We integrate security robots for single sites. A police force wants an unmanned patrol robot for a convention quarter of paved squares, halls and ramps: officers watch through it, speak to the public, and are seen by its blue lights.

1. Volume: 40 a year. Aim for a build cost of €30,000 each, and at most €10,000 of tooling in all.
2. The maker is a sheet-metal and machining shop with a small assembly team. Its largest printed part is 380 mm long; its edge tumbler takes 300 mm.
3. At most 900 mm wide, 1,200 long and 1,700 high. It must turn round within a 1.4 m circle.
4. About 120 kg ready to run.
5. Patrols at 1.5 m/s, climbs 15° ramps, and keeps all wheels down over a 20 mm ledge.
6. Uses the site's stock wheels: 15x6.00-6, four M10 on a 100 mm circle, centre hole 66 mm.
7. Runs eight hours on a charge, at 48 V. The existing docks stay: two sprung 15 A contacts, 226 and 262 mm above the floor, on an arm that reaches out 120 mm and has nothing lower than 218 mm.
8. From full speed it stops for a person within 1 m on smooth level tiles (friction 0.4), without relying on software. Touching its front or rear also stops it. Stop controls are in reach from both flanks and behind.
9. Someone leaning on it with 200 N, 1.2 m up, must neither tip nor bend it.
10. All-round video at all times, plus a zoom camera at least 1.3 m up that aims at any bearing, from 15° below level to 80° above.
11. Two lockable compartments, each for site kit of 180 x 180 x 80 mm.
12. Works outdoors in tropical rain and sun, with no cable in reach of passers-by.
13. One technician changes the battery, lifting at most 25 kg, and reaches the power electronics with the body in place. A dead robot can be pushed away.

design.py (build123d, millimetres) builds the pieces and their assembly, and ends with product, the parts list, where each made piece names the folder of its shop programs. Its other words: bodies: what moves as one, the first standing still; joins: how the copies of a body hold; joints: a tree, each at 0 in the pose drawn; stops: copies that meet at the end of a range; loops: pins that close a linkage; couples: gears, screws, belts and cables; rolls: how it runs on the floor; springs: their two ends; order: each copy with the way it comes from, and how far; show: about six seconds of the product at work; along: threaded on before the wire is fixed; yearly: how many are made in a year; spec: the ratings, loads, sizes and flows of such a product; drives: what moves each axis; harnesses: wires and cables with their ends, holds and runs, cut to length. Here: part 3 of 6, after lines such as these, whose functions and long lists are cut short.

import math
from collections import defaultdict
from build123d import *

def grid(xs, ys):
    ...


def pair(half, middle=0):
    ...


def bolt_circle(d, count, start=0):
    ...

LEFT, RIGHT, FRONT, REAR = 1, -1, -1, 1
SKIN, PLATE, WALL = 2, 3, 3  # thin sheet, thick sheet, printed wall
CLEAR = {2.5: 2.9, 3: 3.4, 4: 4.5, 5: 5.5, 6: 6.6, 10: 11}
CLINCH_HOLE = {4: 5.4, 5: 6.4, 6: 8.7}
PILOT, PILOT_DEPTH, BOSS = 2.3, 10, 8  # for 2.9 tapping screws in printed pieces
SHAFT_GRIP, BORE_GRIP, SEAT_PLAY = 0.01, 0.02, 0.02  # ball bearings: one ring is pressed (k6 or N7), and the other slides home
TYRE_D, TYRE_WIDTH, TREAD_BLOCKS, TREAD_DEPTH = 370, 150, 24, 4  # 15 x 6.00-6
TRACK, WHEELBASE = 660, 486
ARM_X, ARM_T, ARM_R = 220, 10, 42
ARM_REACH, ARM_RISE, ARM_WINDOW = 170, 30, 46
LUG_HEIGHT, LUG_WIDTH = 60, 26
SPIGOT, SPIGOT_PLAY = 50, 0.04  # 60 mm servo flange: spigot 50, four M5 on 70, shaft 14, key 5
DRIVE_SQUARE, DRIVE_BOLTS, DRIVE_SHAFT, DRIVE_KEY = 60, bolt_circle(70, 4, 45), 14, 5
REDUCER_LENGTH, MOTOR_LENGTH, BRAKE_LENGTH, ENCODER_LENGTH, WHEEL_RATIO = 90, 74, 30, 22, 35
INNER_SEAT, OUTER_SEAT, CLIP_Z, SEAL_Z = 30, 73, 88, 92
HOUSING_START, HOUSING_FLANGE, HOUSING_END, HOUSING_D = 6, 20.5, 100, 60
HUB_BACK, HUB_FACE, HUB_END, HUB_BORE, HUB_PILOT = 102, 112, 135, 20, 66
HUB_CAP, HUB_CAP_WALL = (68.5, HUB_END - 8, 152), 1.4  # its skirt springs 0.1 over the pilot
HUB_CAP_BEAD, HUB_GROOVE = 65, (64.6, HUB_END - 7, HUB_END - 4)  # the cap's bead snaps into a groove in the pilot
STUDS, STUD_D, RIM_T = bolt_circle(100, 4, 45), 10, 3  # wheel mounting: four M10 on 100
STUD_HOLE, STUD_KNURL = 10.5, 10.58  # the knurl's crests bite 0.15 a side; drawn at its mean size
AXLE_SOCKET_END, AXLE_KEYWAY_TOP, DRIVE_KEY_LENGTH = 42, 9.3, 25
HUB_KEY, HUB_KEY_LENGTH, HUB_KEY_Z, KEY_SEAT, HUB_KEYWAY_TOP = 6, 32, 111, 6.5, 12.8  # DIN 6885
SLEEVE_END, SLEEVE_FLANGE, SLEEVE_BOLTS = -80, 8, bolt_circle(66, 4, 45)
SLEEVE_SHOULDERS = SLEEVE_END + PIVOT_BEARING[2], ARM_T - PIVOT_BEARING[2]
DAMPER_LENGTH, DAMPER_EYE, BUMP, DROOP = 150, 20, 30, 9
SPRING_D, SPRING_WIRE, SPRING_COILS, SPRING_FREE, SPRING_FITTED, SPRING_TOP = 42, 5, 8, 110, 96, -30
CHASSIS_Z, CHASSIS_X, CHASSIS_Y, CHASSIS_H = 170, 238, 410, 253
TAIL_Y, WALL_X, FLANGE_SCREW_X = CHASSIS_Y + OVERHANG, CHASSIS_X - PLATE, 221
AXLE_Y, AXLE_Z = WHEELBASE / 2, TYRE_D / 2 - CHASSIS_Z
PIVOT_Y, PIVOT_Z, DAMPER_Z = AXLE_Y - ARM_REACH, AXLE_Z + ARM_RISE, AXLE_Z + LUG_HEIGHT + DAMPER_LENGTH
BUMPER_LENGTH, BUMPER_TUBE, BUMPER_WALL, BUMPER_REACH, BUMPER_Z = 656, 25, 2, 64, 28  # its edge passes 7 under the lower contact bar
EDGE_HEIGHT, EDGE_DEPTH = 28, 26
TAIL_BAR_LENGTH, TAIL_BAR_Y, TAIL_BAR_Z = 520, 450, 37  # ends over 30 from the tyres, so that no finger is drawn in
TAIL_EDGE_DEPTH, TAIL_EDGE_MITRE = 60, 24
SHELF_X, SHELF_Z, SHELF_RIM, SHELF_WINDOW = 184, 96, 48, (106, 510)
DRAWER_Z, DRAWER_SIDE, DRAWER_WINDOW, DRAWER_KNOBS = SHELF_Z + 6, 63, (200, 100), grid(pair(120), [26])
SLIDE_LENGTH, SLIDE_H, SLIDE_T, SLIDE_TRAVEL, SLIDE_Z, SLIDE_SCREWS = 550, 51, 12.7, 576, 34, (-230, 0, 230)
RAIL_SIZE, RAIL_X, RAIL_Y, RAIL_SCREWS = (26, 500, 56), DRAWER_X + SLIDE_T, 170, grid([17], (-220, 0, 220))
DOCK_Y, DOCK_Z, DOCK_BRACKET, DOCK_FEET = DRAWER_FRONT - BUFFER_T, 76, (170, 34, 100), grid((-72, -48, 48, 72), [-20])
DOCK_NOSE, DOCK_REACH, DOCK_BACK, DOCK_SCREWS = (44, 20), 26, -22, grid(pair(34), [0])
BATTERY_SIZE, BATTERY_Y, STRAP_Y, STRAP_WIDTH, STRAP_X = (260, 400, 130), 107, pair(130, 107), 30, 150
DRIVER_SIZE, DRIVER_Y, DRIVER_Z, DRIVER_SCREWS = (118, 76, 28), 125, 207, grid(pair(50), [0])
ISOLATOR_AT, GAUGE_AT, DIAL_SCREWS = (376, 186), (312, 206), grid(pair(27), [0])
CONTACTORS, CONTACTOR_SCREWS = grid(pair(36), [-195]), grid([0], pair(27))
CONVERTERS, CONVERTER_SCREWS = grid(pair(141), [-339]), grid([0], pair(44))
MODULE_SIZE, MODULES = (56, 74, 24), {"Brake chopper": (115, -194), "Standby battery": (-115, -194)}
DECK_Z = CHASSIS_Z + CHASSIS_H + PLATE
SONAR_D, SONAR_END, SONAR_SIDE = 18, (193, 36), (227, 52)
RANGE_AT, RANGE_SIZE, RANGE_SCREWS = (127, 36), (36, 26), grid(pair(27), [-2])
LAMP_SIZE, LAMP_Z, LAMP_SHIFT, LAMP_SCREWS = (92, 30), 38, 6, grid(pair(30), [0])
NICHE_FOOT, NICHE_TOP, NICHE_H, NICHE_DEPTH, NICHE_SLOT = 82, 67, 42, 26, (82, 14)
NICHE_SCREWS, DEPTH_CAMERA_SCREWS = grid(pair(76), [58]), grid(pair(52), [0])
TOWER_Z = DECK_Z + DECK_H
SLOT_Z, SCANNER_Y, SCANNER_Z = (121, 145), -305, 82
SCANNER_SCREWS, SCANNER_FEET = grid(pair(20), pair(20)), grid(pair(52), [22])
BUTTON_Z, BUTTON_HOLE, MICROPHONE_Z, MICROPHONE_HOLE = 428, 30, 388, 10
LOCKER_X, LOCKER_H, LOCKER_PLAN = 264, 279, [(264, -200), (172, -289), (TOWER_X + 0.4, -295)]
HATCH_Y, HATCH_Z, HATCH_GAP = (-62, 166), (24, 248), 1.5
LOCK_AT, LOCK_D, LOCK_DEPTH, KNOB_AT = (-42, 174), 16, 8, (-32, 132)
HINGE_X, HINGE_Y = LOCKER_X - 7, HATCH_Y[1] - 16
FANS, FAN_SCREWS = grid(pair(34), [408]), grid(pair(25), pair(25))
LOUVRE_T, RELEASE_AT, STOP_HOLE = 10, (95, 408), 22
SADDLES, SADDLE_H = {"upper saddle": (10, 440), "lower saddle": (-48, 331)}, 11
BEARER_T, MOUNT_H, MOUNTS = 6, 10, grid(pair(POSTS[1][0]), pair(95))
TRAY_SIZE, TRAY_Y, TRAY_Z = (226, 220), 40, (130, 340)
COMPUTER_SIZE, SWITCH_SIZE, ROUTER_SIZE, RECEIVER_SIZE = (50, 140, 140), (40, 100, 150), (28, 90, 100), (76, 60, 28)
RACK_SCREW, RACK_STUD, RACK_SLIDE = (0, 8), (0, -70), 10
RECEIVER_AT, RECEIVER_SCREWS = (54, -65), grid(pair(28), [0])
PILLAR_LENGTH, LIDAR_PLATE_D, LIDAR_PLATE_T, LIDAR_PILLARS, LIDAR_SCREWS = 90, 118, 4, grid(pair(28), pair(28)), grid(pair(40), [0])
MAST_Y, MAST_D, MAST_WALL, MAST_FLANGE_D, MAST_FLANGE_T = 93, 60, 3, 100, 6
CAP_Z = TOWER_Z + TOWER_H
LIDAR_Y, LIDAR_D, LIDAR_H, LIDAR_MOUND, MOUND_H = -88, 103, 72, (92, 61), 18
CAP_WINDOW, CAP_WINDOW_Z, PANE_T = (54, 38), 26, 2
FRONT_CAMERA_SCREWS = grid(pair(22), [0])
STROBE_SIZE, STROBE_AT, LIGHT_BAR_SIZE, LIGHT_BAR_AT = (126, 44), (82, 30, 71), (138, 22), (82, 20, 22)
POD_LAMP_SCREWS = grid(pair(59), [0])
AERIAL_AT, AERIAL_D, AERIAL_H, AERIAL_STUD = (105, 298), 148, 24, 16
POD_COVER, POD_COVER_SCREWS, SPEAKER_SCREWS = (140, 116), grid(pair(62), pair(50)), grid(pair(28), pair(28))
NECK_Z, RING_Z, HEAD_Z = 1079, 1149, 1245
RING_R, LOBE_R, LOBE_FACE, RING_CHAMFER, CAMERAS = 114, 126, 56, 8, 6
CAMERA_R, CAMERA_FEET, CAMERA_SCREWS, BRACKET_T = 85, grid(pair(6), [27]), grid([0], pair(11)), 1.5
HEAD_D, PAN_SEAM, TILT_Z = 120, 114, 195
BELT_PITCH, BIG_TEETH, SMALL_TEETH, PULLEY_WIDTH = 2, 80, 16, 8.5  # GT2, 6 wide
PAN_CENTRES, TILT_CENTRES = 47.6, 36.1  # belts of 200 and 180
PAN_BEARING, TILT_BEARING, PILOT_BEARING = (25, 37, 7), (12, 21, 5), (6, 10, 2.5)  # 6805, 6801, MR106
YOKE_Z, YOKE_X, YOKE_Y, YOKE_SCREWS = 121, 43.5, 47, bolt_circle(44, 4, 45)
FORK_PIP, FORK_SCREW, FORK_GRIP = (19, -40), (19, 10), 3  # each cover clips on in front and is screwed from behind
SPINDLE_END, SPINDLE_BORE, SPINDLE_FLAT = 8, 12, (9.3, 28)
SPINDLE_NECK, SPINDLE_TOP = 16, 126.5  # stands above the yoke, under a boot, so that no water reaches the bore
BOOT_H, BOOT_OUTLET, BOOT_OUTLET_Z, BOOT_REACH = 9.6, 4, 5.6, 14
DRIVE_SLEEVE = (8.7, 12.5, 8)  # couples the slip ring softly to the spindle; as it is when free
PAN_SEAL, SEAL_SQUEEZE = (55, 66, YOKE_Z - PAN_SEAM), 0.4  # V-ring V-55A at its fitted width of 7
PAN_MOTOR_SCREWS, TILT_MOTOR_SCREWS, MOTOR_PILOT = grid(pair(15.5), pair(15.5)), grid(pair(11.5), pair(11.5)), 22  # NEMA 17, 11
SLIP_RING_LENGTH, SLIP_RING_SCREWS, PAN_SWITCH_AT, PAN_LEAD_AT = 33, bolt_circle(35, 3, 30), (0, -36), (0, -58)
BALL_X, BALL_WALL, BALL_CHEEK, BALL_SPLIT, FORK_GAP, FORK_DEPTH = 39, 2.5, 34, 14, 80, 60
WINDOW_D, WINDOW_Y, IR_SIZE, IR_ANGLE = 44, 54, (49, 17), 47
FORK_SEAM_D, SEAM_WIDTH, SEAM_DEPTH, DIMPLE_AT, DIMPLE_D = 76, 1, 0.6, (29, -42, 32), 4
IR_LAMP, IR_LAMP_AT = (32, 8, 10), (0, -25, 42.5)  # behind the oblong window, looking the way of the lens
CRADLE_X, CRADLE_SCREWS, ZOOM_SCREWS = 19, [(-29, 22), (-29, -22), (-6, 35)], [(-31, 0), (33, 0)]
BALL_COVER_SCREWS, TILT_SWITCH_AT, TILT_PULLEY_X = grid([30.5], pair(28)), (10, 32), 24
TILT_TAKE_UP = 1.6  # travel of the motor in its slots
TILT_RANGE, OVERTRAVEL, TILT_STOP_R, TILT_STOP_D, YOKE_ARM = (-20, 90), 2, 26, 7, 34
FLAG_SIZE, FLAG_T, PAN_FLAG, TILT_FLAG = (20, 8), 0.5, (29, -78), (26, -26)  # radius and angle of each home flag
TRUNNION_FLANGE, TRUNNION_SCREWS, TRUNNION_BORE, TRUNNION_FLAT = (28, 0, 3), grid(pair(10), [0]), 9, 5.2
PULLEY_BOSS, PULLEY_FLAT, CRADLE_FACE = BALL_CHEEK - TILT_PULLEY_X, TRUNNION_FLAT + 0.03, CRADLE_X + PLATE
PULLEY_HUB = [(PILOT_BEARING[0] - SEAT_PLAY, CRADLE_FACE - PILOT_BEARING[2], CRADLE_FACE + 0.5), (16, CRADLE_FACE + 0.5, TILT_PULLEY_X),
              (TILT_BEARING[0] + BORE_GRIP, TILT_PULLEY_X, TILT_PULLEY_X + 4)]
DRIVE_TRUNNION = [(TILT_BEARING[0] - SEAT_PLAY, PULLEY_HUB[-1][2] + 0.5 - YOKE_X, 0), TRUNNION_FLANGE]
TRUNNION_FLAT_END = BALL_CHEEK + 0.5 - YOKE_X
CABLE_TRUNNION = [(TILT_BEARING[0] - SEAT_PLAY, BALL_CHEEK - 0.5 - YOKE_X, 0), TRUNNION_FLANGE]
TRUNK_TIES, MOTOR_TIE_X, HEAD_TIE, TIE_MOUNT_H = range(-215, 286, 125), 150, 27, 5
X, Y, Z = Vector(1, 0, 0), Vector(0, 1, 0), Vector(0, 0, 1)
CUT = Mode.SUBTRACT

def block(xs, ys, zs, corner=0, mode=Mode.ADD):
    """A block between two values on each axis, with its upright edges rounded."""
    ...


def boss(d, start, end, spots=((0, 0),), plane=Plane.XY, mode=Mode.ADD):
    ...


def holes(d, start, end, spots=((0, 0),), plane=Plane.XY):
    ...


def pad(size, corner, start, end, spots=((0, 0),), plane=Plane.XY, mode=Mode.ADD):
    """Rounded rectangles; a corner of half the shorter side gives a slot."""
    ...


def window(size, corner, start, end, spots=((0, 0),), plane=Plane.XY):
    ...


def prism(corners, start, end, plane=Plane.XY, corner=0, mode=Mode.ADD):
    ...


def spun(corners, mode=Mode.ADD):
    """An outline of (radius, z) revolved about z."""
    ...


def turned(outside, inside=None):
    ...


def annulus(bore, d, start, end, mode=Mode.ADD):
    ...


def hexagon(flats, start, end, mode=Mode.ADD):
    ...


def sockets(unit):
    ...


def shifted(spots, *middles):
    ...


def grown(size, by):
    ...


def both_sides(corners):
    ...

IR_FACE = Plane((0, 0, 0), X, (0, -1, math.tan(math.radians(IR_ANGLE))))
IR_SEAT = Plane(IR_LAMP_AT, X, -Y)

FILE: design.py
def make_fork_cover():
    r, foot, floor = HEAD_D / 2, PAN_SEAM + 1 - TILT_Z, YOKE_Z - TILT_Z
    slot, slot_plane = (2 * FORK_DEPTH + FORK_GAP, FORK_GAP), Plane((0, 0, FORK_GAP / 2), Z, Y)
    screw = Plane((FORK_SCREW[0], YOKE_Y, floor + FORK_SCREW[1]), X, Y)
    with BuildPart() as cover:
        for span in ((-r, -28), (YOKE_Y + 1, r)):  # saddles, which close the fork under the ball
            pad(grown(slot, 2 * BALL_WALL), FORK_GAP, *span, plane=slot_plane)
        Sphere(r + 1.5, rotation=(0, 90, 0), mode=CUT)
        for jaw in ((floor - 2.1, floor - 0.1), (floor + PLATE, floor + PLATE + 4)):
            block(pair(6, FORK_PIP[0]), (-r, FORK_PIP[1] + 4), jaw)
        with Locations((*FORK_PIP, floor + 0.2)):
            Cone(1.6, 0.8, 0.6)
        boss(9, 0, 12, plane=screw)
        boss(HEAD_D - 2, foot, -36, mode=Mode.INTERSECT)
        split(bisect_by=Plane.YZ)
        with BuildSketch(Plane.YZ):
            with BuildLine():
                for radius in (r, r - BALL_WALL):
                    Line((radius, foot), (radius, 0))
                    CenterArc((0, 0), radius, 0, 80)
                Line((r, foot), (r - BALL_WALL, foot))
                Line(*(bolt_circle(2 * radius, 1, 80)[0] for radius in (r, r - BALL_WALL)))
            make_face()
        revolve(axis=-Axis.Z, revolution_arc=180)
        with BuildPart(mode=CUT):  # the seam round the tilt axis
            boss(FORK_SEAM_D + SEAM_WIDTH, 0, HEAD_D, plane=Plane.YZ)
            holes(FORK_SEAM_D - SEAM_WIDTH, 0, HEAD_D, plane=Plane.YZ)
            with BuildSketch(Plane.YZ):
                SlotCenterPoint((0, foot), (0, 0), HEAD_D - 2 * SEAM_DEPTH)
                split(bisect_by=Plane.YZ)
            revolve(axis=Axis.Z, mode=CUT)
        holes(CLEAR[3], 0, r, plane=screw)
        holes(6.2, FORK_GRIP, r, plane=screw)
        window(slot, FORK_GAP, *pair(HEAD_D), plane=slot_plane)
    return cover.part


def make_right_fork_cover():
    left = make_fork_cover()
    with BuildPart() as cover:
        mirror(left, Plane.YZ)
    return cover.part


def ball_shell(half_width):
    with BuildPart() as shell:
        Sphere(HEAD_D / 2, rotation=(0, 90, 0))
        block(pair(half_width), pair(HEAD_D), pair(HEAD_D), mode=Mode.INTERSECT)
        with BuildPart(mode=CUT):
            Sphere(HEAD_D / 2 - BALL_WALL, rotation=(0, 90, 0))
            block(pair(BALL_CHEEK), (4 - WINDOW_Y, HEAD_D), pair(HEAD_D), mode=Mode.INTERSECT)
    return shell.part


def make_ball():
    shell = ball_shell(BALL_X)
    lead = math.degrees(math.asin((YOKE_ARM + TILT_STOP_D) / (2 * TILT_STOP_R))) + OVERTRAVEL
    stops = [bolt_circle(2 * TILT_STOP_R, 1, end + way * lead - 90)[0] for end, way in zip(TILT_RANGE, (-1, 1))]
    with BuildPart() as ball:
        pad((IR_LAMP[0] + 5, 24), 0, -4, 2, [(0, 5.5)], IR_SEAT)
        Sphere(HEAD_D / 2 - 1, rotation=(0, 90, 0), mode=Mode.INTERSECT)
        window(grown(IR_LAMP, 0.4), 0, -4, 0, plane=IR_SEAT)
        window(grown(IR_LAMP, -2), 1, 0, 2, plane=IR_SEAT)
        add(shell)
        block(pair(BALL_CHEEK), (BALL_SPLIT, HEAD_D), pair(HEAD_D), mode=CUT)
        split(bisect_by=Plane.XZ.offset(WINDOW_Y), keep=Keep.BOTTOM)
        holes(WINDOW_D + 0.6, WINDOW_Y - PANE_T, WINDOW_Y, plane=Plane.XZ)
        holes(WINDOW_D - 6, 0, WINDOW_Y, plane=Plane.XZ)
        window(grown(IR_SIZE, 0.1), IR_SIZE[1], 50, HEAD_D, plane=IR_FACE)
        holes(DIMPLE_D, HEAD_D / 2 - 1, HEAD_D, plane=Plane((0, 0, 0), z_dir=DIMPLE_AT))
        boss(BOSS, CRADLE_X + PLATE, BALL_CHEEK, CRADLE_SCREWS, Plane.YZ)
        boss(TILT_STOP_D, BALL_X - 1, YOKE_X, stops, Plane.YZ)
        holes(CLEAR[3], 0, BALL_X, CRADLE_SCREWS, Plane.YZ)
        holes(6.4, BALL_CHEEK + 1, BALL_X, CRADLE_SCREWS, Plane.YZ)
        for side in (LEFT, RIGHT):
            holes(TILT_BEARING[1] - BORE_GRIP, side * BALL_CHEEK, side * BALL_X, plane=Plane.YZ)
            holes(CLEAR[3], side * BALL_CHEEK, side * BALL_X, BALL_COVER_SCREWS, Plane.YZ)
            holes(6.4, side * (BALL_CHEEK + 2), side * BALL_X, BALL_COVER_SCREWS, Plane.YZ)
    return ball.part


def make_ball_cover():
    half = BALL_CHEEK - 0.2
    shell = ball_shell(half)
    with BuildPart() as cover:
        for side in (LEFT, RIGHT):
            with BuildSketch(Plane.YZ.offset(side * half)):
                for y, z in BALL_COVER_SCREWS:
                    SlotCenterPoint((1.3 * y, 1.3 * z), (y, z), BOSS)
            extrude(amount=-side * 9)
        Sphere(HEAD_D / 2 - 1, rotation=(0, 90, 0), mode=Mode.INTERSECT)
        add(shell)
        split(bisect_by=Plane.XZ.offset(-BALL_SPLIT - 0.3), keep=Keep.BOTTOM)
        holes(PILOT, *pair(half), BALL_COVER_SCREWS, Plane.YZ)
    return cover.part


def make_lamp_window():
    """Clear resin, polished, and dyed dark with a dye that passes infrared."""
    with BuildPart() as pane:
        pad(IR_SIZE, IR_SIZE[1], 40, HEAD_D)
        Sphere(HEAD_D / 2, rotation=(0, 90, 0), mode=Mode.INTERSECT)
        Sphere(HEAD_D / 2 - BALL_WALL, rotation=(0, 90, 0), mode=CUT)
    return pane.part


def make_cradle():
    outline = [(-36, -27), (-15, -51), (15, -51), (38, -8), (38, 8), (16, 41), (-10, 41), (-36, 26)]
    screws = shifted(TILT_MOTOR_SCREWS, (0, -TILT_CENTRES))
    with BuildPart() as cradle:
        prism(outline, 0, PLATE, corner=3)
        window((MOTOR_PILOT + 0.3, MOTOR_PILOT + 0.3 + TILT_TAKE_UP), MOTOR_PILOT, 0, PLATE, [(0, -TILT_CENTRES)])
        window((CLEAR[2.5], CLEAR[2.5] + TILT_TAKE_UP), 2, 0, PLATE, screws[2:])
        window((CLEAR[2.5], CLEAR[2.5] + TILT_TAKE_UP + 6), 2, 0, PLATE, shifted(screws[:2], (0, -3)))
        holes(PILOT_BEARING[1], 0, PLATE)
        holes(CLEAR[3], 0, PLATE, ZOOM_SCREWS)
        holes(3, 0, PLATE, CRADLE_SCREWS + [TILT_SWITCH_AT])
    return cradle.part


def make_pulley_hub():
    """Carries the fixed pulley in the cradle, so that the belt is tensioned on the bench. A screw through the drive
    trunnion then draws hub, pulley, inner ring and shim tight against the yoke."""
    with BuildPart() as hub:
        turned(PULLEY_HUB)
        block(pair(8), (PULLEY_FLAT, 8), PULLEY_HUB[-1][1:], mode=CUT)
        holes(4, PULLEY_HUB[0][1], PULLEY_HUB[-1][2])
    return hub.part


def make_home_flag():
    with BuildPart() as flag:
        pad(FLAG_SIZE, 3, 0, FLAG_T)
    return flag.part


def make_drive_trunnion():
    tip = DRIVE_TRUNNION[0][1]
    with BuildPart() as trunnion:
        turned(DRIVE_TRUNNION)
        block(pair(8), (TRUNNION_FLAT, 8), (tip, TRUNNION_FLAT_END), mode=CUT)
        holes(CLEAR[4], tip, TRUNNION_FLANGE[2])
        holes(CLEAR[3], *TRUNNION_FLANGE[1:], TRUNNION_SCREWS)
    return trunnion.part


def make_cable_trunnion():
    with BuildPart() as trunnion:
        turned(CABLE_TRUNNION, [(TRUNNION_BORE, CABLE_TRUNNION[0][1], TRUNNION_FLANGE[2])])
        holes(CLEAR[3], *TRUNNION_FLANGE[1:], TRUNNION_SCREWS)
    return trunnion.part


# ---------------------------------------------------------------- standard parts

CAP_HEAD = {3: 5.5, 4: 7, 5: 8.5, 6: 10}
BUTTON_HEAD = {2.5: (4.7, 1.4), 3: (5.7, 1.65), 4: (7.6, 2.2), 5: (9.5, 2.75), 6: (10.5, 3.3), 10: (17.5, 5.5)}
CLINCH_BODY = {4: (7.9, 2), 5: (8.7, 2), 6: (11, 4)}


def shank(d, length, top=0):
    tip = min(0.12 * d, 0.6)
    return [(0, -length), (d / 2 - tip, -length), (d / 2, tip - length), (d / 2, top)]


def make_cap_screw(d, length):
    r = CAP_HEAD[d] / 2
    with BuildPart() as screw:
        spun(shank(d, length) + [(r, 0), (r, 0.9 * d), (0.9 * r, d), (0, d)])
        hexagon(0.8 * d, 0.45 * d, d, CUT)
    return screw.part


def make_button_screw(d, length):
    across, high = BUTTON_HEAD[d]
    with BuildPart() as screw:
        spun(shank(d, length) + [(across / 2, 0), (across / 2, 0.15 * high), (0.45 * across, 0.4 * high), (0.2 * across, high), (0, high)])
        hexagon(0.55 * d, 0.3 * high, high, CUT)
    return screw.part


def make_countersunk_screw(d, length):
    with BuildPart() as screw:
        spun(shank(d, length, -0.62 * d) + [(1.12 * d, 0), (0, 0)])
        hexagon(0.6 * d, -0.44 * d, 0, CUT)
    return screw.part


def make_set_screw(d, length):
    with BuildPart() as screw:
        spun(shank(d, length) + [(0, 0)])
        hexagon(d / 2, -d / 2, 0, CUT)
    return screw.part


def make_tapping_screw(length):
    with BuildPart() as screw:
        spun([(0, -length), (0.3, -length), (1.45, 2.3 - length), (1.45, 0), (2.75, 0), (2.75, 1.4), (1.8, 2.4), (0, 2.4)])
        for size in ((2.8, 0.7), (0.7, 2.8)):
            window(size, 0, 1.1, 2.4)
    return screw.part


def make_shoulder_screw():
    with BuildPart() as screw:
        turned([(8, -DAMPER_EYE - 13, -DAMPER_EYE), (10, -DAMPER_EYE, 0), (16, 0, 7)])
        hexagon(5, 3, 7, CUT)
    return screw.part


def make_wheel_stud():
    with BuildPart() as stud:
        turned([(STUD_D, -25, -9), (STUD_KNURL, -9, 0), (15, 0, 3)])
    return stud.part


def make_nut(d, flats, height):
    with BuildPart() as nut:
        hexagon(flats, 0, height)
        spun([(d / 2, 0), (flats / 2, 0), (flats / 2 + 0.62 * height, height / 2), (flats / 2, height), (d / 2, height)], Mode.INTERSECT)
    return nut.part


def make_clinch_nut(d):
    with BuildPart() as nut:
        annulus(d, CLINCH_BODY[d][0], 0, CLINCH_BODY[d][1])
        annulus(d, CLINCH_HOLE[d], -0.9, 0)
    return nut.part


def make_ring(bore, d, height):
    """A washer, shim, seal, insert or standoff."""
    with BuildPart() as ring:
        annulus(bore, d, 0, height)
    return ring.part


def make_inner_ring(bore, d, width):
    return make_ring(bore, bore + 0.32 * (d - bore), width)


def make_outer_ring(bore, d, width):
    return make_ring(bore + 0.32 * (d - bore) + 0.1, d, width)


def make_flanged_ring(bore, d, width):
    plain = make_outer_ring(bore, d, width)
    with BuildPart() as ring:
        add(plain)
        annulus(d - 2, d + 2, width, width + 1.1)
    return ring.part


def make_o_ring(bore, cord):
    with BuildPart() as ring:
        Torus((bore + cord) / 2, cord / 2)
    return ring.part


def make_v_ring(bore, d, width):
    with BuildPart() as ring:
        spun([(bore / 2, 1.8), (d / 2, -SEAL_SQUEEZE), (d / 2, 0.8), (bore / 2 + 2, 2.8), (d / 2, 3), (d / 2 - 1.5, width), (bore / 2, width)])
    return ring.part


def make_circlip(bore, d, t):
    with BuildPart() as clip:
        annulus(bore, d, 0, t)
        block((0, d), pair(d / 14), (0, t), mode=CUT)
    return clip.part


def make_hub_key():
    with BuildPart() as key:
        pad((HUB_KEY_LENGTH, HUB_KEY), HUB_KEY, 0, HUB_KEY)
    return key.part


def make_pillar():
    with BuildPart() as pillar:
        hexagon(8, 0, PILLAR_LENGTH)
        boss(4, -6, 0)
        holes(4, PILLAR_LENGTH - 10, PILLAR_LENGTH)
    return pillar.part


def make_rubber_mount():
    with BuildPart() as mount:
        boss(15, 0, MOUNT_H)
        boss(4, -8, 0)
        holes(4, MOUNT_H - 6, MOUNT_H)
    return mount.part


def make_keyhole_stud():
    with BuildPart() as stud:
        for step in ((CLINCH_HOLE[4], -PLATE, 0), (4, 0, SKIN + 0.1), (8, SKIN + 0.1, 4)):
            boss(*step)
    return stud.part


def make_grommet(hole, bore, wall=PLATE):
    with BuildPart() as grommet:
        turned([(1.1 * hole + 1, -wall - 2, -wall), (hole, -wall, 0), (hole + 6, 0, 2)], [(bore, -wall - 2, 2)])
    return grommet.part


def make_tie_mount():
    with BuildPart() as mount:
        pad((16, 16), 2, 0, 1.5)
        pad((10, 6), 0, 0, TIE_MOUNT_H)
        window((5, 6), 0, 1.5, 3.5)
    return mount.part


def make_tie_saddle():
    with BuildPart() as saddle:
        pad((12, 12), 2, 0, SADDLE_H)
        window((5, 12), 0, SADDLE_H - 3.5, SADDLE_H - 1.5)
        holes(4, 0, 6.5)
    return saddle.part


def make_terminal_screw():
    with BuildPart() as screw:
        spun(shank(4, 6) + [(4, 0), (4, 1.2), (3.5, 1.2), (3.5, 3), (2.5, 3.8), (0, 3.8)])
        hexagon(2.5, 1.8, 3.8, CUT)
    return screw.part

def make_spindle_boot():
    outlet = Plane((0, 0, BOOT_OUTLET_Z), Y, -X)
    with BuildPart() as boot:
        turned([(SPINDLE_NECK + 4, 0, BOOT_H)])
        boss(BOOT_OUTLET + 2.6, 0, BOOT_REACH, plane=outlet)
        holes(SPINDLE_NECK - 0.9, 0, BOOT_H - 1.4)
        holes(BOOT_OUTLET, 0, BOOT_REACH, plane=outlet)
    return boot.part


def make_hub_cap():
    d, mouth, crown = HUB_CAP
    bore, (_, ramp, catch) = d - 2 * HUB_CAP_WALL, HUB_GROOVE
    with BuildPart() as cap:
        boss(*HUB_CAP)
        fillet(cap.edges().group_by(Axis.Z)[-1], 3)
        holes(bore, mouth, crown - HUB_CAP_WALL)
        spun([(bore / 2, ramp), (bore / 2, catch), (HUB_CAP_BEAD / 2, catch), (HUB_CAP_BEAD / 2, (ramp + catch) / 2)])
    return cap.part


def make_tube_plug():
    with BuildPart() as plug:
        pad((BUMPER_TUBE, BUMPER_TUBE), 2 * BUMPER_WALL, 0, 4)
        fillet(plug.edges().group_by(Axis.Z)[-1], 2)
        pad(grown((BUMPER_TUBE, BUMPER_TUBE), -2 * BUMPER_WALL), BUMPER_WALL, -12, 0)
    return plug.part


def pitch_radius(teeth):
    return teeth * BELT_PITCH / (2 * math.pi)


def make_pulley(teeth, bore, hub=0, flat=0):
    # Pulleys and belts are toothed, and drawn smooth
    r = pitch_radius(teeth) - 0.25
    with BuildPart() as pulley:
        boss(2 * r, 0, PULLEY_WIDTH)
        for z in (0, PULLEY_WIDTH - 1):
            boss(2 * r + 3, z, z + 1)
        if hub:
            boss(hub, PULLEY_WIDTH, PULLEY_WIDTH + 7)
            holes(3, 0, hub, [(0, PULLEY_WIDTH + 3.5)], Plane.YZ)
        holes(bore, 0, PULLEY_WIDTH + 7)
        if flat:
            block(pair(bore / 2), (flat, bore / 2), (0, PULLEY_WIDTH))
    return pulley.part


def make_tilt_pulley():
    """Without flanges, so that a key passes it to the motor's screws; the pinion's flanges guide the belt."""
    with BuildPart() as pulley:
        boss(2 * pitch_radius(BIG_TEETH) - 0.5, 0, PULLEY_WIDTH)
        boss(14.6, 0, PULLEY_BOSS)
        holes(TILT_BEARING[0], 0, PULLEY_BOSS)
        block(pair(3.5), (PULLEY_FLAT, 6.2), (0, PULLEY_BOSS))
    return pulley.part


def make_belt(centres):
    big, small = pitch_radius(BIG_TEETH) - 0.25, pitch_radius(SMALL_TEETH) - 0.25
    angle = math.degrees(math.acos((big - small) / centres))
    with BuildPart() as belt:
        with BuildSketch():
            for back, mode in ((0.7, Mode.ADD), (0, CUT)):
                with BuildLine():
                    wrap = CenterArc((0, 0), big + back, angle, 360 - 2 * angle)
                    nip = CenterArc((centres, 0), small + back, -angle, 2 * angle)
                    Line(wrap @ 1, nip @ 0)
                    Line(nip @ 1, wrap @ 0)
                make_face(mode=mode)
        extrude(amount=3, both=True)
    return belt.part


# ---------------------------------------------------------------- bought wheels, drives and dampers

RIM_HALF, RIM_SEAT, RIM_LIP, RIM_WELL = 56, 76, 94, 67


def tyre_section(inset, bead_half):
    """The carcass from bead to bead, as a face on the xz plane."""
    r, half = TYRE_D / 2 - inset, TYRE_WIDTH / 2 - inset
    side = [(RIM_LIP + 1, bead_half + 4), (130, half), (r - 24, half - 9), (r - 8, half - 30)]
    with BuildSketch(Plane.XZ) as section:
        with BuildLine():
            crown = Spline(*side, (r, 0), *((x, -z) for x, z in side[::-1]))
            Polyline(crown @ 1, (RIM_LIP + 1, -bead_half), (RIM_SEAT, -bead_half), (RIM_SEAT, bead_half), (RIM_LIP + 1, bead_half), crown @ 0)
        make_face()
    return section.sketch


def make_tyre():
    r = TYRE_D / 2
    sipes = [((r + 0.2, -10, 4), (r - 2.8, 10, 28)), ((r - 4.6, 16, 35), (r - 12, -2, 53)), ((r - 12.5, 4, 54), (r - 25, 4, 66.5))]
    with BuildPart() as tyre:
        revolve(tyre_section(0, RIM_HALF), Axis.Z)
        revolve(tyre_section(8, RIM_HALF - 10), Axis.Z, mode=CUT)
        for z, fall in ((-31.5, 3.4), (0, 0), (31.5, 3.4)):
            annulus(TYRE_D - 2 * (TREAD_DEPTH + fall), TYRE_D + 2, *pair(1.5, z), CUT)
        grooves = []
        for a, b in ((Vector(a), Vector(b)) for a, b in sipes):
            along = (b - a).normalized()
            out = Vector(along.Z, 0, -along.X)
            groove = Box((b - a).length, 3.5, 2 * TREAD_DEPTH - 1, mode=Mode.PRIVATE).moved(Plane((a + b) / 2, along, out).location)
            grooves += [groove.moved(Rot(0, 0, 180 * k / TREAD_BLOCKS) * Rot(180 * k, 0, 0)) for k in range(2 * TREAD_BLOCKS)]
        add(grooves, mode=CUT)
    return tyre.part


VALVE_SEAT = Plane((RIM_WELL + 1, 0, 29), Y, (-1, 0, 0.9))


def make_rim():
    outer = [(RIM_WELL, 24), (RIM_SEAT, 34), (RIM_SEAT, RIM_HALF), (RIM_LIP - 3, RIM_HALF), (RIM_LIP, RIM_HALF + 3),
             (RIM_LIP, RIM_HALF + 6)]
    inner = [(RIM_LIP - 2, RIM_HALF + 6), (RIM_LIP - 5, RIM_HALF + 2), (RIM_SEAT + 1, RIM_HALF + 2), (RIM_SEAT - 2, RIM_HALF),
             (RIM_SEAT - 2, 35), (RIM_WELL - 2, 25)]
    disc = HUB_FACE + ARM_X - TRACK / 2
    with BuildPart() as rim:
        spun(outer + inner + [(x, -z) for x, z in (outer + inner)[::-1]])
        annulus(HUB_PILOT, 2 * RIM_WELL - 2, disc, disc + RIM_T)
        holes(CLEAR[10], disc, disc + RIM_T, STUDS)
        holes(8, -4, 4, plane=VALVE_SEAT)
    return rim.part


def make_valve():
    with BuildPart() as valve:
        turned([(8, -3, 10), (6, 10, 16), (8, 16, 24)])
    return valve.part


def make_reducer():
    square = DRIVE_SQUARE, DRIVE_SQUARE
    with BuildPart() as case:
        boss(DRIVE_SQUARE - 1, -REDUCER_LENGTH, 0)
        pad(square, 4, -12, 0)
        pad(square, 4, -REDUCER_LENGTH, 26 - REDUCER_LENGTH)
        boss(SPIGOT - SPIGOT_PLAY, 0, 3)
        holes(17.1, -10, 3)
        holes(44, -REDUCER_LENGTH, -10)
        holes(SPIGOT, -REDUCER_LENGTH, 4 - REDUCER_LENGTH)
        holes(5, -12, 0, DRIVE_BOLTS)
        holes(5, -REDUCER_LENGTH, 12 - REDUCER_LENGTH, DRIVE_BOLTS)
    return case.part


def make_planet_carrier():
    with BuildPart() as carrier:
        turned([(43, -56, -10.2), (17, -10.2, 4), (DRIVE_SHAFT - 0.02, 4, 33)])
        pad((DRIVE_KEY_LENGTH, DRIVE_KEY), 3, 4, 9, plane=Plane((0, 0, 7 + DRIVE_KEY_LENGTH / 2), Z, X))
        holes(12.2, -56, -40)
    return carrier.part


def make_sun_shaft():
    with BuildPart() as sun:
        turned([(30, 5 - REDUCER_LENGTH, -56.5), (12, -56.5, -41)])
        holes(DRIVE_SHAFT, -REDUCER_LENGTH, 31 - REDUCER_LENGTH)
    return sun.part


def motor_barrel(length):
    pad((DRIVE_SQUARE, DRIVE_SQUARE), 4, -length, 0)
    window((14, 14), 3, -length, 0, grid(pair(26), pair(26)))


def make_wheel_motor():
    with BuildPart() as motor:
        motor_barrel(MOTOR_LENGTH)
        pad((DRIVE_SQUARE, DRIVE_SQUARE), 4, -7, 0)
        boss(SPIGOT - SPIGOT_PLAY, 0, 3)
        boss(14, 0, DRIVE_SQUARE / 2 + 6, [(0, 10 - MOTOR_LENGTH)], Plane.YZ)
        holes(CLEAR[5], -7, 0, DRIVE_BOLTS)
        holes(DRIVE_SHAFT + 0.1, -MOTOR_LENGTH, 3)
        holes(31, 10 - MOTOR_LENGTH, -12)
    return motor.part


def make_wheel_rotor():
    with BuildPart() as rotor:
        boss(DRIVE_SHAFT, -MOTOR_LENGTH - BRAKE_LENGTH - 10, 30)
        boss(30, 10.2 - MOTOR_LENGTH, -12.2)
        boss(42, -MOTOR_LENGTH - 8, -MOTOR_LENGTH - 4)
        boss(36, -MOTOR_LENGTH - BRAKE_LENGTH - 10, -MOTOR_LENGTH - BRAKE_LENGTH - 9)
    return rotor.part


def make_wheel_brake():
    with BuildPart() as brake:
        motor_barrel(BRAKE_LENGTH)
        holes(DRIVE_SHAFT + 2, -BRAKE_LENGTH, 0)
        holes(44, -8.3, -3.7)
        sockets("Wheel brake")
    return brake.part


def make_wheel_encoder():
    with BuildPart() as encoder:
        motor_barrel(ENCODER_LENGTH)
        boss(11, 0, DRIVE_SQUARE / 2 + 6, [(0, -ENCODER_LENGTH / 2)], Plane.YZ)
        holes(44, 4 - ENCODER_LENGTH, 0)
    return encoder.part


def damper_eye(z):
    boss(DAMPER_EYE, *pair(DAMPER_EYE / 2 - 0.2), [(0, z)], Plane.YZ)
    holes(10.1, *pair(DAMPER_EYE), [(0, z)], Plane.YZ)


SPRING_SEAT, BUFFER_H = SPRING_TOP - SPRING_FITTED, 8
DAMPER_MOUTH = SPRING_SEAT + BUFFER_H + BUMP


def make_damper_body():
    with BuildPart() as body:
        turned([(30, DAMPER_MOUTH, -19), (14, -19, -6)])
        damper_eye(0)
        holes(24, DAMPER_MOUTH + 4, -24)
        holes(10.1, DAMPER_MOUTH, -24)
    return body.part


def make_damper_rod():
    piston = DAMPER_MOUTH + 4 + DROOP
    with BuildPart() as rod:
        turned([(14, 6 - DAMPER_LENGTH, SPRING_SEAT - 4), (SPRING_D + 2, SPRING_SEAT - 4, SPRING_SEAT),
                (10, SPRING_SEAT, piston), (23.9, piston, piston + 8)])
        damper_eye(-DAMPER_LENGTH)
    return rod.part


def make_preload_ring():
    with BuildPart() as ring:
        annulus(30, SPRING_D + 2, 0, 8)
        holes(5, 0, 8, bolt_circle(SPRING_D + 3, 6))
    return ring.part


def make_stepper(unit, square, length, screws, thread):
    with BuildPart() as motor:
        pad((square, square), 0, -length, 0)
        chamfer(motor.edges().filter_by(Axis.Z), square / 14)
        boss(MOTOR_PILOT, 0, 2)
        holes(5.1, 2 - length, 2)
        holes(square / 2 + 0.4, 5 - length, -5)
        holes(thread, -5, 0, screws)
        sockets(unit)
    return motor.part


def make_stepper_rotor(square, length, shaft):
    with BuildPart() as rotor:
        boss(5, 2.5 - length, shaft)
        boss(square / 2, 5.2 - length, -5.2)
        block((2, 3), pair(3), (4, shaft), mode=CUT)
    return rotor.part


def make_slip_ring():
    with BuildPart() as capsule:
        turned([(22, -SLIP_RING_LENGTH, -2.5), (44, -2.5, 0)])
        holes(SPINDLE_BORE + 0.1, -22, 0)
        holes(CLEAR[3], -2.5, 0, SLIP_RING_SCREWS)
    return capsule.part


def make_slip_ring_rotor():
    with BuildPart() as rotor:
        turned([(SPINDLE_BORE, -21.8, SPINDLE_END - 1), (9, SPINDLE_END - 1, SPINDLE_END + DRIVE_SLEEVE[2])])
    return rotor.part


def make_home_switch(unit, height):
    with BuildPart() as switch:
        block((-3.5, 11), pair(3.5), (0, 2))
        block((4, 11), pair(3.5), (0, height))
        holes(CLEAR[3], 0, 2)
        sockets(unit)
    return switch.part


# ---------------------------------------------------------------- bought electrics, sensors and fittings


def make_battery():
    with BuildPart() as pack:
        pad(BATTERY_SIZE[:2], 0, 0, BATTERY_SIZE[2])
        fillet(pack.edges().filter_by(Axis.Y), 5)
        dock = Plane((0, DOCK_Y - PLATE - BATTERY_Y, SHELF_Z + DOCK_Z - DRAWER_Z - PLATE), X, Y)
        window(grown(DOCK_NOSE, 0.4), 3, 0, DOCK_REACH, plane=dock)
        for end in (FRONT, REAR):  # a grip at each end
            window((110, 22), 11, -20, 0, plane=Plane((0, end * BATTERY_SIZE[1] / 2, BATTERY_SIZE[2] - 24), X, end * Y))
    return pack.part


def make_battery_dock():
    with BuildPart() as dock:
        pad(DOCK_NOSE, 3, 0, DOCK_REACH)
        chamfer(dock.edges().group_by(Axis.Z)[-1], 2.5)
        pad((80, 24), 4, -8, 0)
        pad((61, 40), 4, DOCK_BACK, 0, [(-7.5, 0)])
        holes(4, -8, 0, DOCK_SCREWS)
        holes(5, DOCK_BACK, DOCK_BACK + 10, ISOLATOR_POLES)
        sockets("Battery dock")
    return dock.part


# The slide's three members, with z outward and x the way of the pull; balls and detents are left out
SLIDE_PIN, SLIDE_PIN_X, SLIDE_PIN_Y = 6, SLIDE_LENGTH / 2 - 10, 7


def make_slide_outer():
    with BuildPart() as member:
        pad((SLIDE_LENGTH, SLIDE_H), 0, 2, SLIDE_T)
        window((SLIDE_LENGTH, SLIDE_H - 4), 0, 0, SLIDE_T - 3)
        boss(SLIDE_PIN, 7, SLIDE_T, [(SLIDE_PIN_X, SLIDE_PIN_Y)])
        holes(4, 0, SLIDE_T, grid(SLIDE_SCREWS, [0]))
    return member.part


def make_slide_middle():
    middle = SLIDE_PIN_X - SLIDE_TRAVEL / 4
    with BuildPart() as member:
        pad((SLIDE_LENGTH, SLIDE_H - 4.2), 0, 1.5, SLIDE_T - 3.1)
        window((SLIDE_LENGTH, 28), 0, 0, 6)
        window((SLIDE_TRAVEL / 2 + SLIDE_PIN, SLIDE_PIN + 0.4), 0, 0, SLIDE_T, [(middle, SLIDE_PIN_Y), (-middle, -SLIDE_PIN_Y)])
    return member.part


def make_slide_inner():
    with BuildPart() as member:
        pad((SLIDE_LENGTH, 27.8), 0, 0, 5.9)
        boss(SLIDE_PIN, 0, 9, [(-SLIDE_PIN_X, -SLIDE_PIN_Y)])
        holes(4, 0, SLIDE_T, grid(SLIDE_SCREWS, [0]))
    return member.part


def make_servo_driver():
    with BuildPart() as driver:
        pad(DRIVER_SIZE[:2], 3, 0, DRIVER_SIZE[2])
        window((3, 56), 0, DRIVER_SIZE[2] - 2, DRIVER_SIZE[2], grid((-48, -40, -32, 32, 40, 48), [0]))
        holes(4, 0, 9, DRIVER_SCREWS)
        sockets("Servo driver")
    return driver.part


CONTACTOR_POLES, ISOLATOR_POLES = grid(pair(11), [-6]), grid([0], pair(11))


def make_contactor():
    with BuildPart() as contactor:
        pad((24, 64), 8, 0, 4)
        boss(42, 0, 48)
        holes(CLEAR[4], 0, 4, CONTACTOR_SCREWS)
        holes(5, 38, 48, CONTACTOR_POLES)
        sockets("Contactor")
    return contactor.part


def make_converter():
    with BuildPart() as converter:
        pad((30, 100), 5, 0, 4)
        pad((74, 74), 3, 0, 32)
        window((4, 44), 0, 24, 32, grid(range(-28, 29, 8), [-15]))
        holes(CLEAR[4], 0, 4, CONVERTER_SCREWS)
        sockets("Converter")
    return converter.part


def make_module(unit):
    with BuildPart() as module:
        pad((30, 100), 5, 0, 4)
        pad(MODULE_SIZE[:2], 3, 0, MODULE_SIZE[2])
        holes(CLEAR[4], 0, 4, CONVERTER_SCREWS)
        sockets(unit)
    return module.part


def make_isolator():
    with BuildPart() as isolator:
        pad((64, 46), 6, -30, 0)
        boss(22, 0, PLATE + 4)
        pad((21, 8), 2, 0, PLATE + 18)
        holes(3, -8, 0, DIAL_SCREWS)
        holes(5, -30, -20, ISOLATOR_POLES)
    return isolator.part


def make_battery_gauge():
    with BuildPart() as gauge:
        pad((62, 30), 3, -16, 0)
        pad((42, 24), 2, 0, PLATE + 1)
        holes(3, -8, 0, DIAL_SCREWS)
        sockets("Battery gauge")
    return gauge.part


def make_front_touch_edge():
    with BuildPart() as edge:
        pad((BUMPER_LENGTH + 8, EDGE_HEIGHT), 0, 0, EDGE_DEPTH)
        fillet(edge.edges().filter_by(Axis.X).group_by(Axis.Z)[-1], EDGE_HEIGHT / 2 - 1)
    return edge.part


def make_rear_touch_edge():
    """Switches within 8 and gives 40 more; from 0.3 m/s in reverse the robot stops in 21."""
    half = TAIL_BAR_LENGTH / 2
    plan = [(half, 0), (half, TAIL_EDGE_DEPTH - TAIL_EDGE_MITRE), (half - TAIL_EDGE_MITRE, TAIL_EDGE_DEPTH)]
    with BuildPart() as edge:
        prism(both_sides(plan), *pair(EDGE_HEIGHT / 2), Plane.XZ)
        fillet(edge.edges().filter_by(Axis.Y).sort_by(Axis.Z)[2:], 12)
    return edge.part


def make_sonar():
    with BuildPart() as sonar:
        turned([(SONAR_D, -26, 0), (23, 0, 2)])
        annulus(15, 16, 1.4, 2, CUT)
        sockets("Sonar")
    return sonar.part


def make_range_sensor():
    with BuildPart() as sensor:
        pad(RANGE_SIZE, 1, -22, 0)
        pad((64, 18), 4, -SKIN - 7, -SKIN, [(0, RANGE_SCREWS[0][1])])
        holes(12, -0.6, 0, grid(pair(8), [0]))
        holes(3, -SKIN - 7, 0, RANGE_SCREWS)
        sockets("Range sensor")
    return sensor.part


def make_corner_lamp():
    with BuildPart() as lamp:
        pad(LAMP_SIZE, LAMP_SIZE[1], 0, 6)
        fillet(lamp.edges().group_by(Axis.Z)[-1], 3)
        pad(grown(LAMP_SIZE, -12), LAMP_SIZE[1], 0, 10)
        fillet(lamp.edges().group_by(Axis.Z)[-1], 3)
        holes(3, 0, 7, LAMP_SCREWS)
        sockets("Corner lamp")
    return lamp.part


def make_depth_camera():
    with BuildPart() as camera:
        pad((90, 20), 10, -30, -WALL - 0.5)
        pad(grown(NICHE_SLOT, -1), 7, -WALL - 1, 0)
        pad((112, 10), 5, -14, -12)
        holes(CLEAR[3], -14, -12, DEPTH_CAMERA_SCREWS)
        sockets("Depth camera")
    return camera.part


def make_front_camera():
    with BuildPart() as camera:
        pad((28, 22), 3, -30, -12)
        pad((52, 10), 5, -14, -12)
        boss(16, -12, -3)
        holes(CLEAR[3], -14, -12, FRONT_CAMERA_SCREWS)
        sockets("Front camera")
    return camera.part


def make_ring_camera():
    with BuildPart() as camera:
        pad((30, 30), 3, 0, 20)
        turned([(14, 19, 26), (20, 26, LOBE_R - CAMERA_R - PANE_T - 1)])
        holes(3, 0, 8, CAMERA_SCREWS)
        sockets("Ring camera")
    return camera.part


def make_glass(d):
    with BuildPart() as glass:
        boss(d, -PANE_T, 0)
    return glass.part


def make_zoom_camera():
    with BuildPart() as camera:
        block(pair(CRADLE_X), (-35, 40), pair(21))
        boss(34, 0, WINDOW_Y - 6, plane=Plane.XZ)
        holes(3, CRADLE_X - 6, CRADLE_X, ZOOM_SCREWS, Plane.YZ)
        sockets("Zoom camera")
    return camera.part


def make_infrared_lamp():
    with BuildPart() as lamp:
        pad(IR_LAMP[:2], 1, -IR_LAMP[2], 0)
        boss(5, 0, 1.5, grid((-10, 0, 10), [0]))
        sockets("Infrared lamp")
    return lamp.part


def make_scanner():
    with BuildPart() as scanner:
        pad((50, 50), 4, 0, 24)
        spun([(0, 24), (24, 24), (24, 38), (21, 70), (0, 70)])
        holes(3, 0, 8, SCANNER_SCREWS)
        sockets("Scanner")
    return scanner.part


def make_lidar():
    with BuildPart() as lidar:
        turned([(LIDAR_D, 0, 14), (LIDAR_D - 2, 14, LIDAR_H - 18)])
        holes(4, 0, 8, LIDAR_SCREWS)
        sockets("Lidar")
    return lidar.part


def make_lidar_top():
    with BuildPart() as top:
        boss(LIDAR_D, LIDAR_H - 18, LIDAR_H)
        fillet(top.edges().group_by(Axis.Z)[-1], 3)
    return top.part


def make_aerial():
    r = AERIAL_D / 2
    with BuildPart() as aerial:
        with BuildSketch(Plane.XZ):
            with BuildLine():
                base = Polyline((r, 5), (r, 3), (AERIAL_STUD / 2, 3), (AERIAL_STUD / 2, -16), (0, -16), (0, AERIAL_H))
                TangentArc(base @ 1, base @ 0, tangent=(1, 0))
            make_face()
        revolve()
        sockets("Aerial")
    return aerial.part


def make_rack_unit(unit, size):
    width, depth, height = size
    with BuildPart() as case:
        block(pair(width / 2), (-depth, 0), (0, height), 2)
        window((2, depth - 16), 0, height - 3, height, grid((-9, -3, 3, 9), [-depth / 2]))
        pad((20, 30), 3, 0, SKIN)
        holes(CLEAR[4], 0, SKIN, [RACK_SCREW])
        for slot, span in ((4.3, (0, SKIN)), (9, (SKIN, 5))):
            window((slot, slot + RACK_SLIDE), slot, *span, shifted([RACK_STUD], (0, -RACK_SLIDE / 2)))
        holes(9, 0, SKIN, shifted([RACK_STUD], (0, -RACK_SLIDE)))
        sockets(unit)
    return case.part


def make_receiver():
    with BuildPart() as receiver:
        pad(RECEIVER_SIZE[:2], 4, 0, RECEIVER_SIZE[2])
        holes(4, 0, 7, RECEIVER_SCREWS)
        sockets("Receiver")
    return receiver.part


def make_radio_aerial():
    with BuildPart() as aerial:
        pad((70, 22), 4, 0, 6)
    return aerial.part


def make_strobe():
    with BuildPart() as strobe:
        pad(STROBE_SIZE, 3, 0, 2)
        pad((108, STROBE_SIZE[1] - 2), 3, 0, 12)
        holes(CLEAR[3], 0, 2, POD_LAMP_SCREWS)
        sockets("Strobe")
    return strobe.part


def make_strobe_lens():
    with BuildPart() as lens:
        pad((104, 14), 3, 0, 3)
        with GridLocations(12.5, 1, 8, 1):
            Cone(5.8, 3.5, 5.5, align=(Align.CENTER, Align.CENTER, Align.MIN))
    return lens.part


def make_light_bar():
    with BuildPart() as bar:
        pad(LIGHT_BAR_SIZE, 2, 0, 14)
        sockets("Light bar")
        holes(7, 2, 14, POD_LAMP_SCREWS)
        holes(CLEAR[3], 0, 2, POD_LAMP_SCREWS)
    return bar.part


def make_light_bar_lens():
    with BuildPart() as lens:
        pad((100, 6), 0, 0, 1.5)
        with GridLocations(18, 1, 6, 1):
            Cone(8.5, 6, 4, align=(Align.CENTER, Align.CENTER, Align.MIN))
    return lens.part


def make_speaker():
    with BuildPart() as speaker:
        pad((66, 66), 5, -7, 0)
        spun([(0, -28), (18, -28), (18, -16), (30, -7), (0, -7)])
        spun([(0, -12), (10, -12), (29, 0), (0, 0)], CUT)
        holes(3, -7, 0, SPEAKER_SCREWS)
    return speaker.part


def make_fan():
    with BuildPart() as fan:
        pad((60, 60), 4, -20, 0)
        annulus(26, 57, -17, 0, CUT)
        holes(14, -20, 0, bolt_circle(42, 8))
        holes(4, -20, 0, FAN_SCREWS)
    return fan.part


def make_fan_louvre():
    with BuildPart() as louvre:
        pad((64, 64), 4, 0, LOUVRE_T)
        window((42, 44), 2, 0, 2)
        for y in range(-18, 19, 9):
            prism([(y - 3, 2), (y + 3, 2), (y - 5, LOUVRE_T), (y - 11, LOUVRE_T)], *pair(20), Plane.YZ, mode=CUT)
        holes(CLEAR[4], 0, LOUVRE_T, FAN_SCREWS)
    return louvre.part


def make_stop_button():
    with BuildPart() as button:
        turned([(STOP_HOLE, -32, 0), (29, 0, 7), (20, 7, 16), (40, 16, 27)])
    return button.part


def make_release_button():
    with BuildPart() as button:
        turned([(STOP_HOLE, -32, 0), (29, 0, 6), (22, 6, 9)])
    return button.part


def make_call_button():
    with BuildPart() as button:
        spun([(0, -26), (BUTTON_HOLE / 2, -26), (BUTTON_HOLE / 2, 0), (24, 0), (24, 2), (21, 5), (16, 5), (16, 1), (0, 1)])
    return button.part


def make_call_button_cap():
    with BuildPart() as cap:
        turned([(31, 1, 5)])
    return cap.part


def make_microphone():
    with BuildPart() as microphone:
        turned([(MICROPHONE_HOLE, -16, 0), (12, 0, 1.5)])
    return microphone.part


def make_lock_body():
    with BuildPart() as body:
        turned([(LOCK_D, 0.1 - LOCK_DEPTH, 0), (20, 0, 4)], [(10.1, 0.1 - LOCK_DEPTH, 1.9), (13.1, 1.9, 4)])
    return body.part


def make_lock_plug():
    with BuildPart() as plug:
        turned([(10, -LOCK_DEPTH, 2), (13, 2, 4.5)])
        pad((6.5, 6.5), 0, -LOCK_DEPTH - SKIN, 0)
        holes(4, -LOCK_DEPTH - SKIN, 0)
        window((7, 1.5), 0, 1, 5)
    return plug.part


def make_lock_cam():
    back, tip = -LOCK_DEPTH - SKIN, -2 * SKIN - 0.1
    with BuildPart() as cam:
        prism([(-7, back), (30, back), (30, tip), (23, tip), (23, -LOCK_DEPTH), (-7, -LOCK_DEPTH)], -6, 6, Plane.XZ)
        chamfer(cam.edges().filter_by(Axis.X).group_by(Axis.Z)[-1], 1.5)
        window((6.5, 6.5), 0, back, 0)
    return cam.part


def make_knob():
    with BuildPart() as knob:
        spun([(0, 0), (6, 0), (5, 8), (9, 12), (9, 16), (6, 19), (0, 19)])
        holes(4, 0, 8)
    return knob.part


def make_hinge_leaf():
    with BuildPart() as leaf:
        block((-4, LOCKER_X - SKIN - HINGE_X), pair(12), (-14, 0))
        boss(4, 0, 12)
    return leaf.part


def make_hinge_socket():
    with BuildPart() as socket:
        block((-4, LOCKER_X - SKIN - HINGE_X), pair(12), (HATCH_GAP + 0.5, 16))
        boss(7, 0.1, 3)
        holes(4.1, 0, 13)
    return socket.part


# ---------------------------------------------------------------- where each copy goes, and in which order

PLACES, WHERE, TIE_MOUNTS, BODIES, JOINS = defaultdict(list), {}, {}, defaultdict(list, chassis=[]), []
JOINTS, LOOPS, COUPLES, SPRINGS, END_STOPS, DRIVES, WHEELS = [], [], [], [], [], [], []
FLIP = Rot(180, 0, 0)
CHASSIS, DECK, TOWER, CAP = (Pos(0, 0, z) for z in (CHASSIS_Z, DECK_Z, TOWER_Z, CAP_Z))
RING, HEAD, BALL = (Pos(0, MAST_Y, z) for z in (RING_Z, HEAD_Z, HEAD_Z + TILT_Z))
SHELF, SCANNER = CHASSIS * Pos(0, 0, SHELF_Z), TOWER * Pos(0, SCANNER_Y)
TRAYS = [DECK * Pos(0, TRAY_Y, z) for z in TRAY_Z]
SIDE_NAME, END_NAME = {LEFT: "left", RIGHT: "right"}, {FRONT: "front", REAR: "rear"}
RAILS = {side: SHELF * Pos(0, RAIL_Y) * Rot(0, 0, turn) * Pos(RAIL_X, 0) for side, turn in ((LEFT, 0), (RIGHT, 180))}


def facing(origin, x_way, z_way):
    return Plane(origin, x_way, z_way).location


def spots(frame, points, z=0, flip=False):
    return [frame * Pos(x, y, z) * (FLIP if flip else Pos()) for x, y in points]


def point(frame, *local):
    return (frame * Pos(*local)).position


def heading(frame, way=Z):
    return point(frame, way) - frame.position


def xyz(vector):
    return [round(value, 4) + 0.0 for value in vector]


def put(piece, place, body="chassis"):
    PLACES[piece].append(place)
    copy = f"{piece}-{len(PLACES[piece])}"
    WHERE[copy] = place
    BODIES[body].append(copy)
    return copy


def join(kind, copy, *others):
    JOINS.extend([copy, other, kind] for other in others)


def joint(name, on, frame, kind="hinge", **more):
    JOINTS.append({"name": name, "type": kind, "on": on, "moves": name, "at": xyz(frame.position), "axis": xyz(heading(frame)), **more})


class Group:
    """A sub-assembly and the steps that build it. A piece comes in along its own z unless a way is given."""

    def __init__(self, name, body="chassis"):
        self.name, self.body, self.steps = name, body, []

    def step(self, copies, way=Z, travel=60, **how):
        self.steps.append({"put": copies, **(how or ({"from": xyz(way), "travel": travel} if self.steps else {}))})

    def fit(self, piece, places, way=None, travel=60, body=None, held=None, **how):
        many = places if isinstance(places, list) else [places]
        copies = [put(piece, place, body or self.body) for place in many]
        self.step(copies, heading(many[0]) if way is None else way, travel, **how)
        for copy in copies if held else ():
            join(held[0], copy, *held[1:])
        return copies if isinstance(places, list) else copies[0]

    def take(self, group, way=Z, travel=100, **how):
        self.steps.append({"group": group.name, "steps": group.steps})
        self.step([f"@{group.name}"], way, travel, **how)

    def tie_mount(self, name, on, at, along, out, travel=60, **how):
        TIE_MOUNTS[name] = self.fit("Tie mount", facing(at, along, out), travel=travel, held=("glue", on), **how)

    def bearing(self, kind, place, way, inner_body, outer_body, shaft=None, bore=None, travel=60):
        inner, outer = put(f"{kind} inner ring", place, inner_body), put(f"{kind} outer ring", place, outer_body)
        self.step([inner, outer], way, travel)
        for ring, seat in ((inner, shaft), (outer, bore)):
            if seat:
                join("press", ring, seat)
        return inner, outer


def wheel_drive(name, axle, hinge, arm_place):
    """Swing arm with its pivot sleeve, wheel hub, reducer and motor."""
    arm, wheel, rotor, out = f"{name} arm", f"{name} wheel", f"{name} rotor", heading(axle)
    spindle = Group(f"{name} axle", wheel)
    shaft = spindle.fit("Axle", axle)
    rings = [spindle.bearing("Wheel bearing", axle * Pos(0, 0, z), way, wheel, arm, shaft, travel=90)[1]
             for z, way in ((INNER_SEAT, -out), (OUTER_SEAT, out))]
    spindle.fit("Hub key", axle * facing((KEY_SEAT, 0, HUB_KEY_Z), Z, X))

    hub = Group(f"{name} hub", wheel)
    flange = hub.fit("Hub", axle)
    hub.fit("Wheel stud", spots(axle, STUDS, HUB_BACK, True), held=("press", flange))

    unit = Group(f"{name} bearing unit", arm)
    housing = unit.fit("Hub housing", axle)
    unit.take(spindle, out, 120)
    join("glue", housing, *rings)  # they slide in by hand, with retaining compound
    unit.fit("Housing circlip", axle * Pos(0, 0, CLIP_Z), travel=80, held=("snap", housing))
    unit.fit("Lip seal", axle * Pos(0, 0, SEAL_Z), travel=80, held=("press", housing))

    guard, seat = Group(f"{name} shield", arm), axle * Pos(0, 0, HOUSING_FLANGE)
    shield = guard.fit("Arch shield", seat)
    guard.fit("Arch wiper", seat * FLIP, held=("glue", shield))

    drive = Group(f"{name} drive", arm)
    drive.fit("Swing arm", arm_place)
    sleeve = drive.fit("Pivot sleeve", hinge, -out)
    drive.fit("Cap screw M6x16", spots(hinge, SLEEVE_BOLTS, -SLEEVE_FLANGE, True))
    drive.bearing("Pivot bearing", hinge * Pos(0, 0, SLEEVE_END), -out, "chassis", arm, bore=sleeve)
    drive.fit("Bearing spacer", hinge * Pos(0, 0, SLEEVE_SHOULDERS[0]), travel=100, body="chassis")
    drive.bearing("Pivot bearing", hinge * Pos(0, 0, SLEEVE_SHOULDERS[1]), out, "chassis", arm, bore=sleeve)
    case, carrier, sun = put("Reducer", axle, arm), put("Planet carrier", axle, wheel), put("Sun shaft", axle, rotor)
    drive.step([case, carrier, sun], -out, 130)
    drive.take(unit, out)
    drive.take(guard, out, 150)
    drive.fit("Cap screw M5x35", spots(seat, DRIVE_BOLTS, SKIN), travel=180)
    face = axle * Pos(0, 0, -REDUCER_LENGTH)
    motor = [put("Wheel motor", face, arm), put("Wheel rotor", face, rotor), put("Wheel brake", face * Pos(0, 0, -MOTOR_LENGTH), arm),
             put("Wheel encoder", face * Pos(0, 0, -MOTOR_LENGTH - BRAKE_LENGTH), arm)]
    drive.step(motor, -out)
    join("clamp", sun, motor[1])
    drive.fit("Cap screw M5x16", spots(face, DRIVE_BOLTS, -7, True), travel=140)
    drive.take(hub, out)
    drive.fit("Axle washer", axle * Pos(0, 0, HUB_END), body=wheel)
    drive.fit("Axle nut", axle * Pos(0, 0, HUB_END + 3), body=wheel)

    COUPLES.append({"follows": rotor, "drive": wheel, "ratio": WHEEL_RATIO, "between": [sun, carrier], "unit": True})
    # 1.27 N m x 35 x 0.9, and twice that at the driver's limit; a turn on the spot takes 29 a wheel, and 52 at the most loaded
    DRIVES.append({"joint": wheel, "by": motor[:2], "rated": 40, "peak": 80, "speed": 514, "brake": True})
    return drive


def arm_angle(damper_length):
    """The angle at the pivot between the damper's two eyes."""
    lower, upper = math.hypot(ARM_REACH, LUG_HEIGHT - ARM_RISE), math.hypot(ARM_REACH, DAMPER_Z - PIVOT_Z)
    return math.degrees(math.acos((lower ** 2 + upper ** 2 - damper_length ** 2) / (2 * lower * upper)))


def damper(name, top):
    body, rod = f"{name} damper", f"{name} rod"
    strut = Group(f"{name} strut", body)
    parts = [put("Damper body", top, body), put("Damper rod", top, rod), put("Bump stop", top * Pos(0, 0, SPRING_SEAT), rod)]
    strut.step(parts)
    spring = strut.fit("Spring", top * Pos(0, 0, SPRING_SEAT), travel=150)
    strut.fit("Preload ring", top * Pos(0, 0, SPRING_TOP))
    joint(body, "chassis", top * Rot(0, 90, 0), range=[-2, 2])
    joint(rod, body, top, "slide", range=[-DROOP, BUMP])
    LOOPS.append({"between": [rod, f"{name} arm"], "at": xyz(point(top, 0, 0, -DAMPER_LENGTH)), "axis": xyz(X)})
    SPRINGS.append({"copy": spring, "from": [body, xyz(point(top, 0, 0, SPRING_TOP))], "to": [rod, xyz(point(top, 0, 0, SPRING_SEAT))]})
    END_STOPS.extend([{"joint": rod, "at": -DROOP, "between": parts[:2]}, {"joint": rod, "at": BUMP, "between": parts[::2]}])
    return strut


def across(side, x, y, z):
    """A place in the chassis with its z pointing outward on that side."""
    return CHASSIS * facing((side * x, y, z), -math.copysign(1, y) * Y, side * X)


def axle_set(end):
    """Two wheel drives with their dampers on one pivot shaft."""
    group = Group(f"{END_NAME[end]} axle set")
    group.fit("Pivot shaft", across(LEFT, 0, end * PIVOT_Y, PIVOT_Z))
    group.fit("Centre spacer", across(LEFT, -ARM_X - SLEEVE_END, end * PIVOT_Y, PIVOT_Z), travel=400)
    for side in (LEFT, RIGHT):
        name = f"{END_NAME[end]} {SIDE_NAME[side]}"
        axle, hinge = across(side, ARM_X, end * AXLE_Y, AXLE_Z), across(side, ARM_X, end * PIVOT_Y, PIVOT_Z)
        swing = [round(arm_angle(DAMPER_LENGTH) - arm_angle(DAMPER_LENGTH - stroke), 2) for stroke in (-DROOP, BUMP)]
        joint(f"{name} arm", "chassis", facing(hinge.position, Y, end * X), range=swing)
        for turning in ("wheel", "rotor"):
            joint(f"{name} {turning}", f"{name} arm", facing(axle.position, Y, X))
        group.take(wheel_drive(name, axle, hinge, facing(point(axle, 0, 0, ARM_T / 2), -end * Y, -end * X)), side * X, 260)
        group.take(damper(name, CHASSIS * Pos(side * (ARM_X - DAMPER_EYE / 2), end * AXLE_Y, DAMPER_Z)), Z, 200)
        group.fit("Shoulder screw", across(side, ARM_X - DAMPER_EYE, end * AXLE_Y, AXLE_Z + LUG_HEIGHT) * FLIP, body=f"{name} arm")
    return group


def wall_inside(side, y, z):
    return CHASSIS * facing((side * WALL_X, y, z), -side * Y, -side * X)
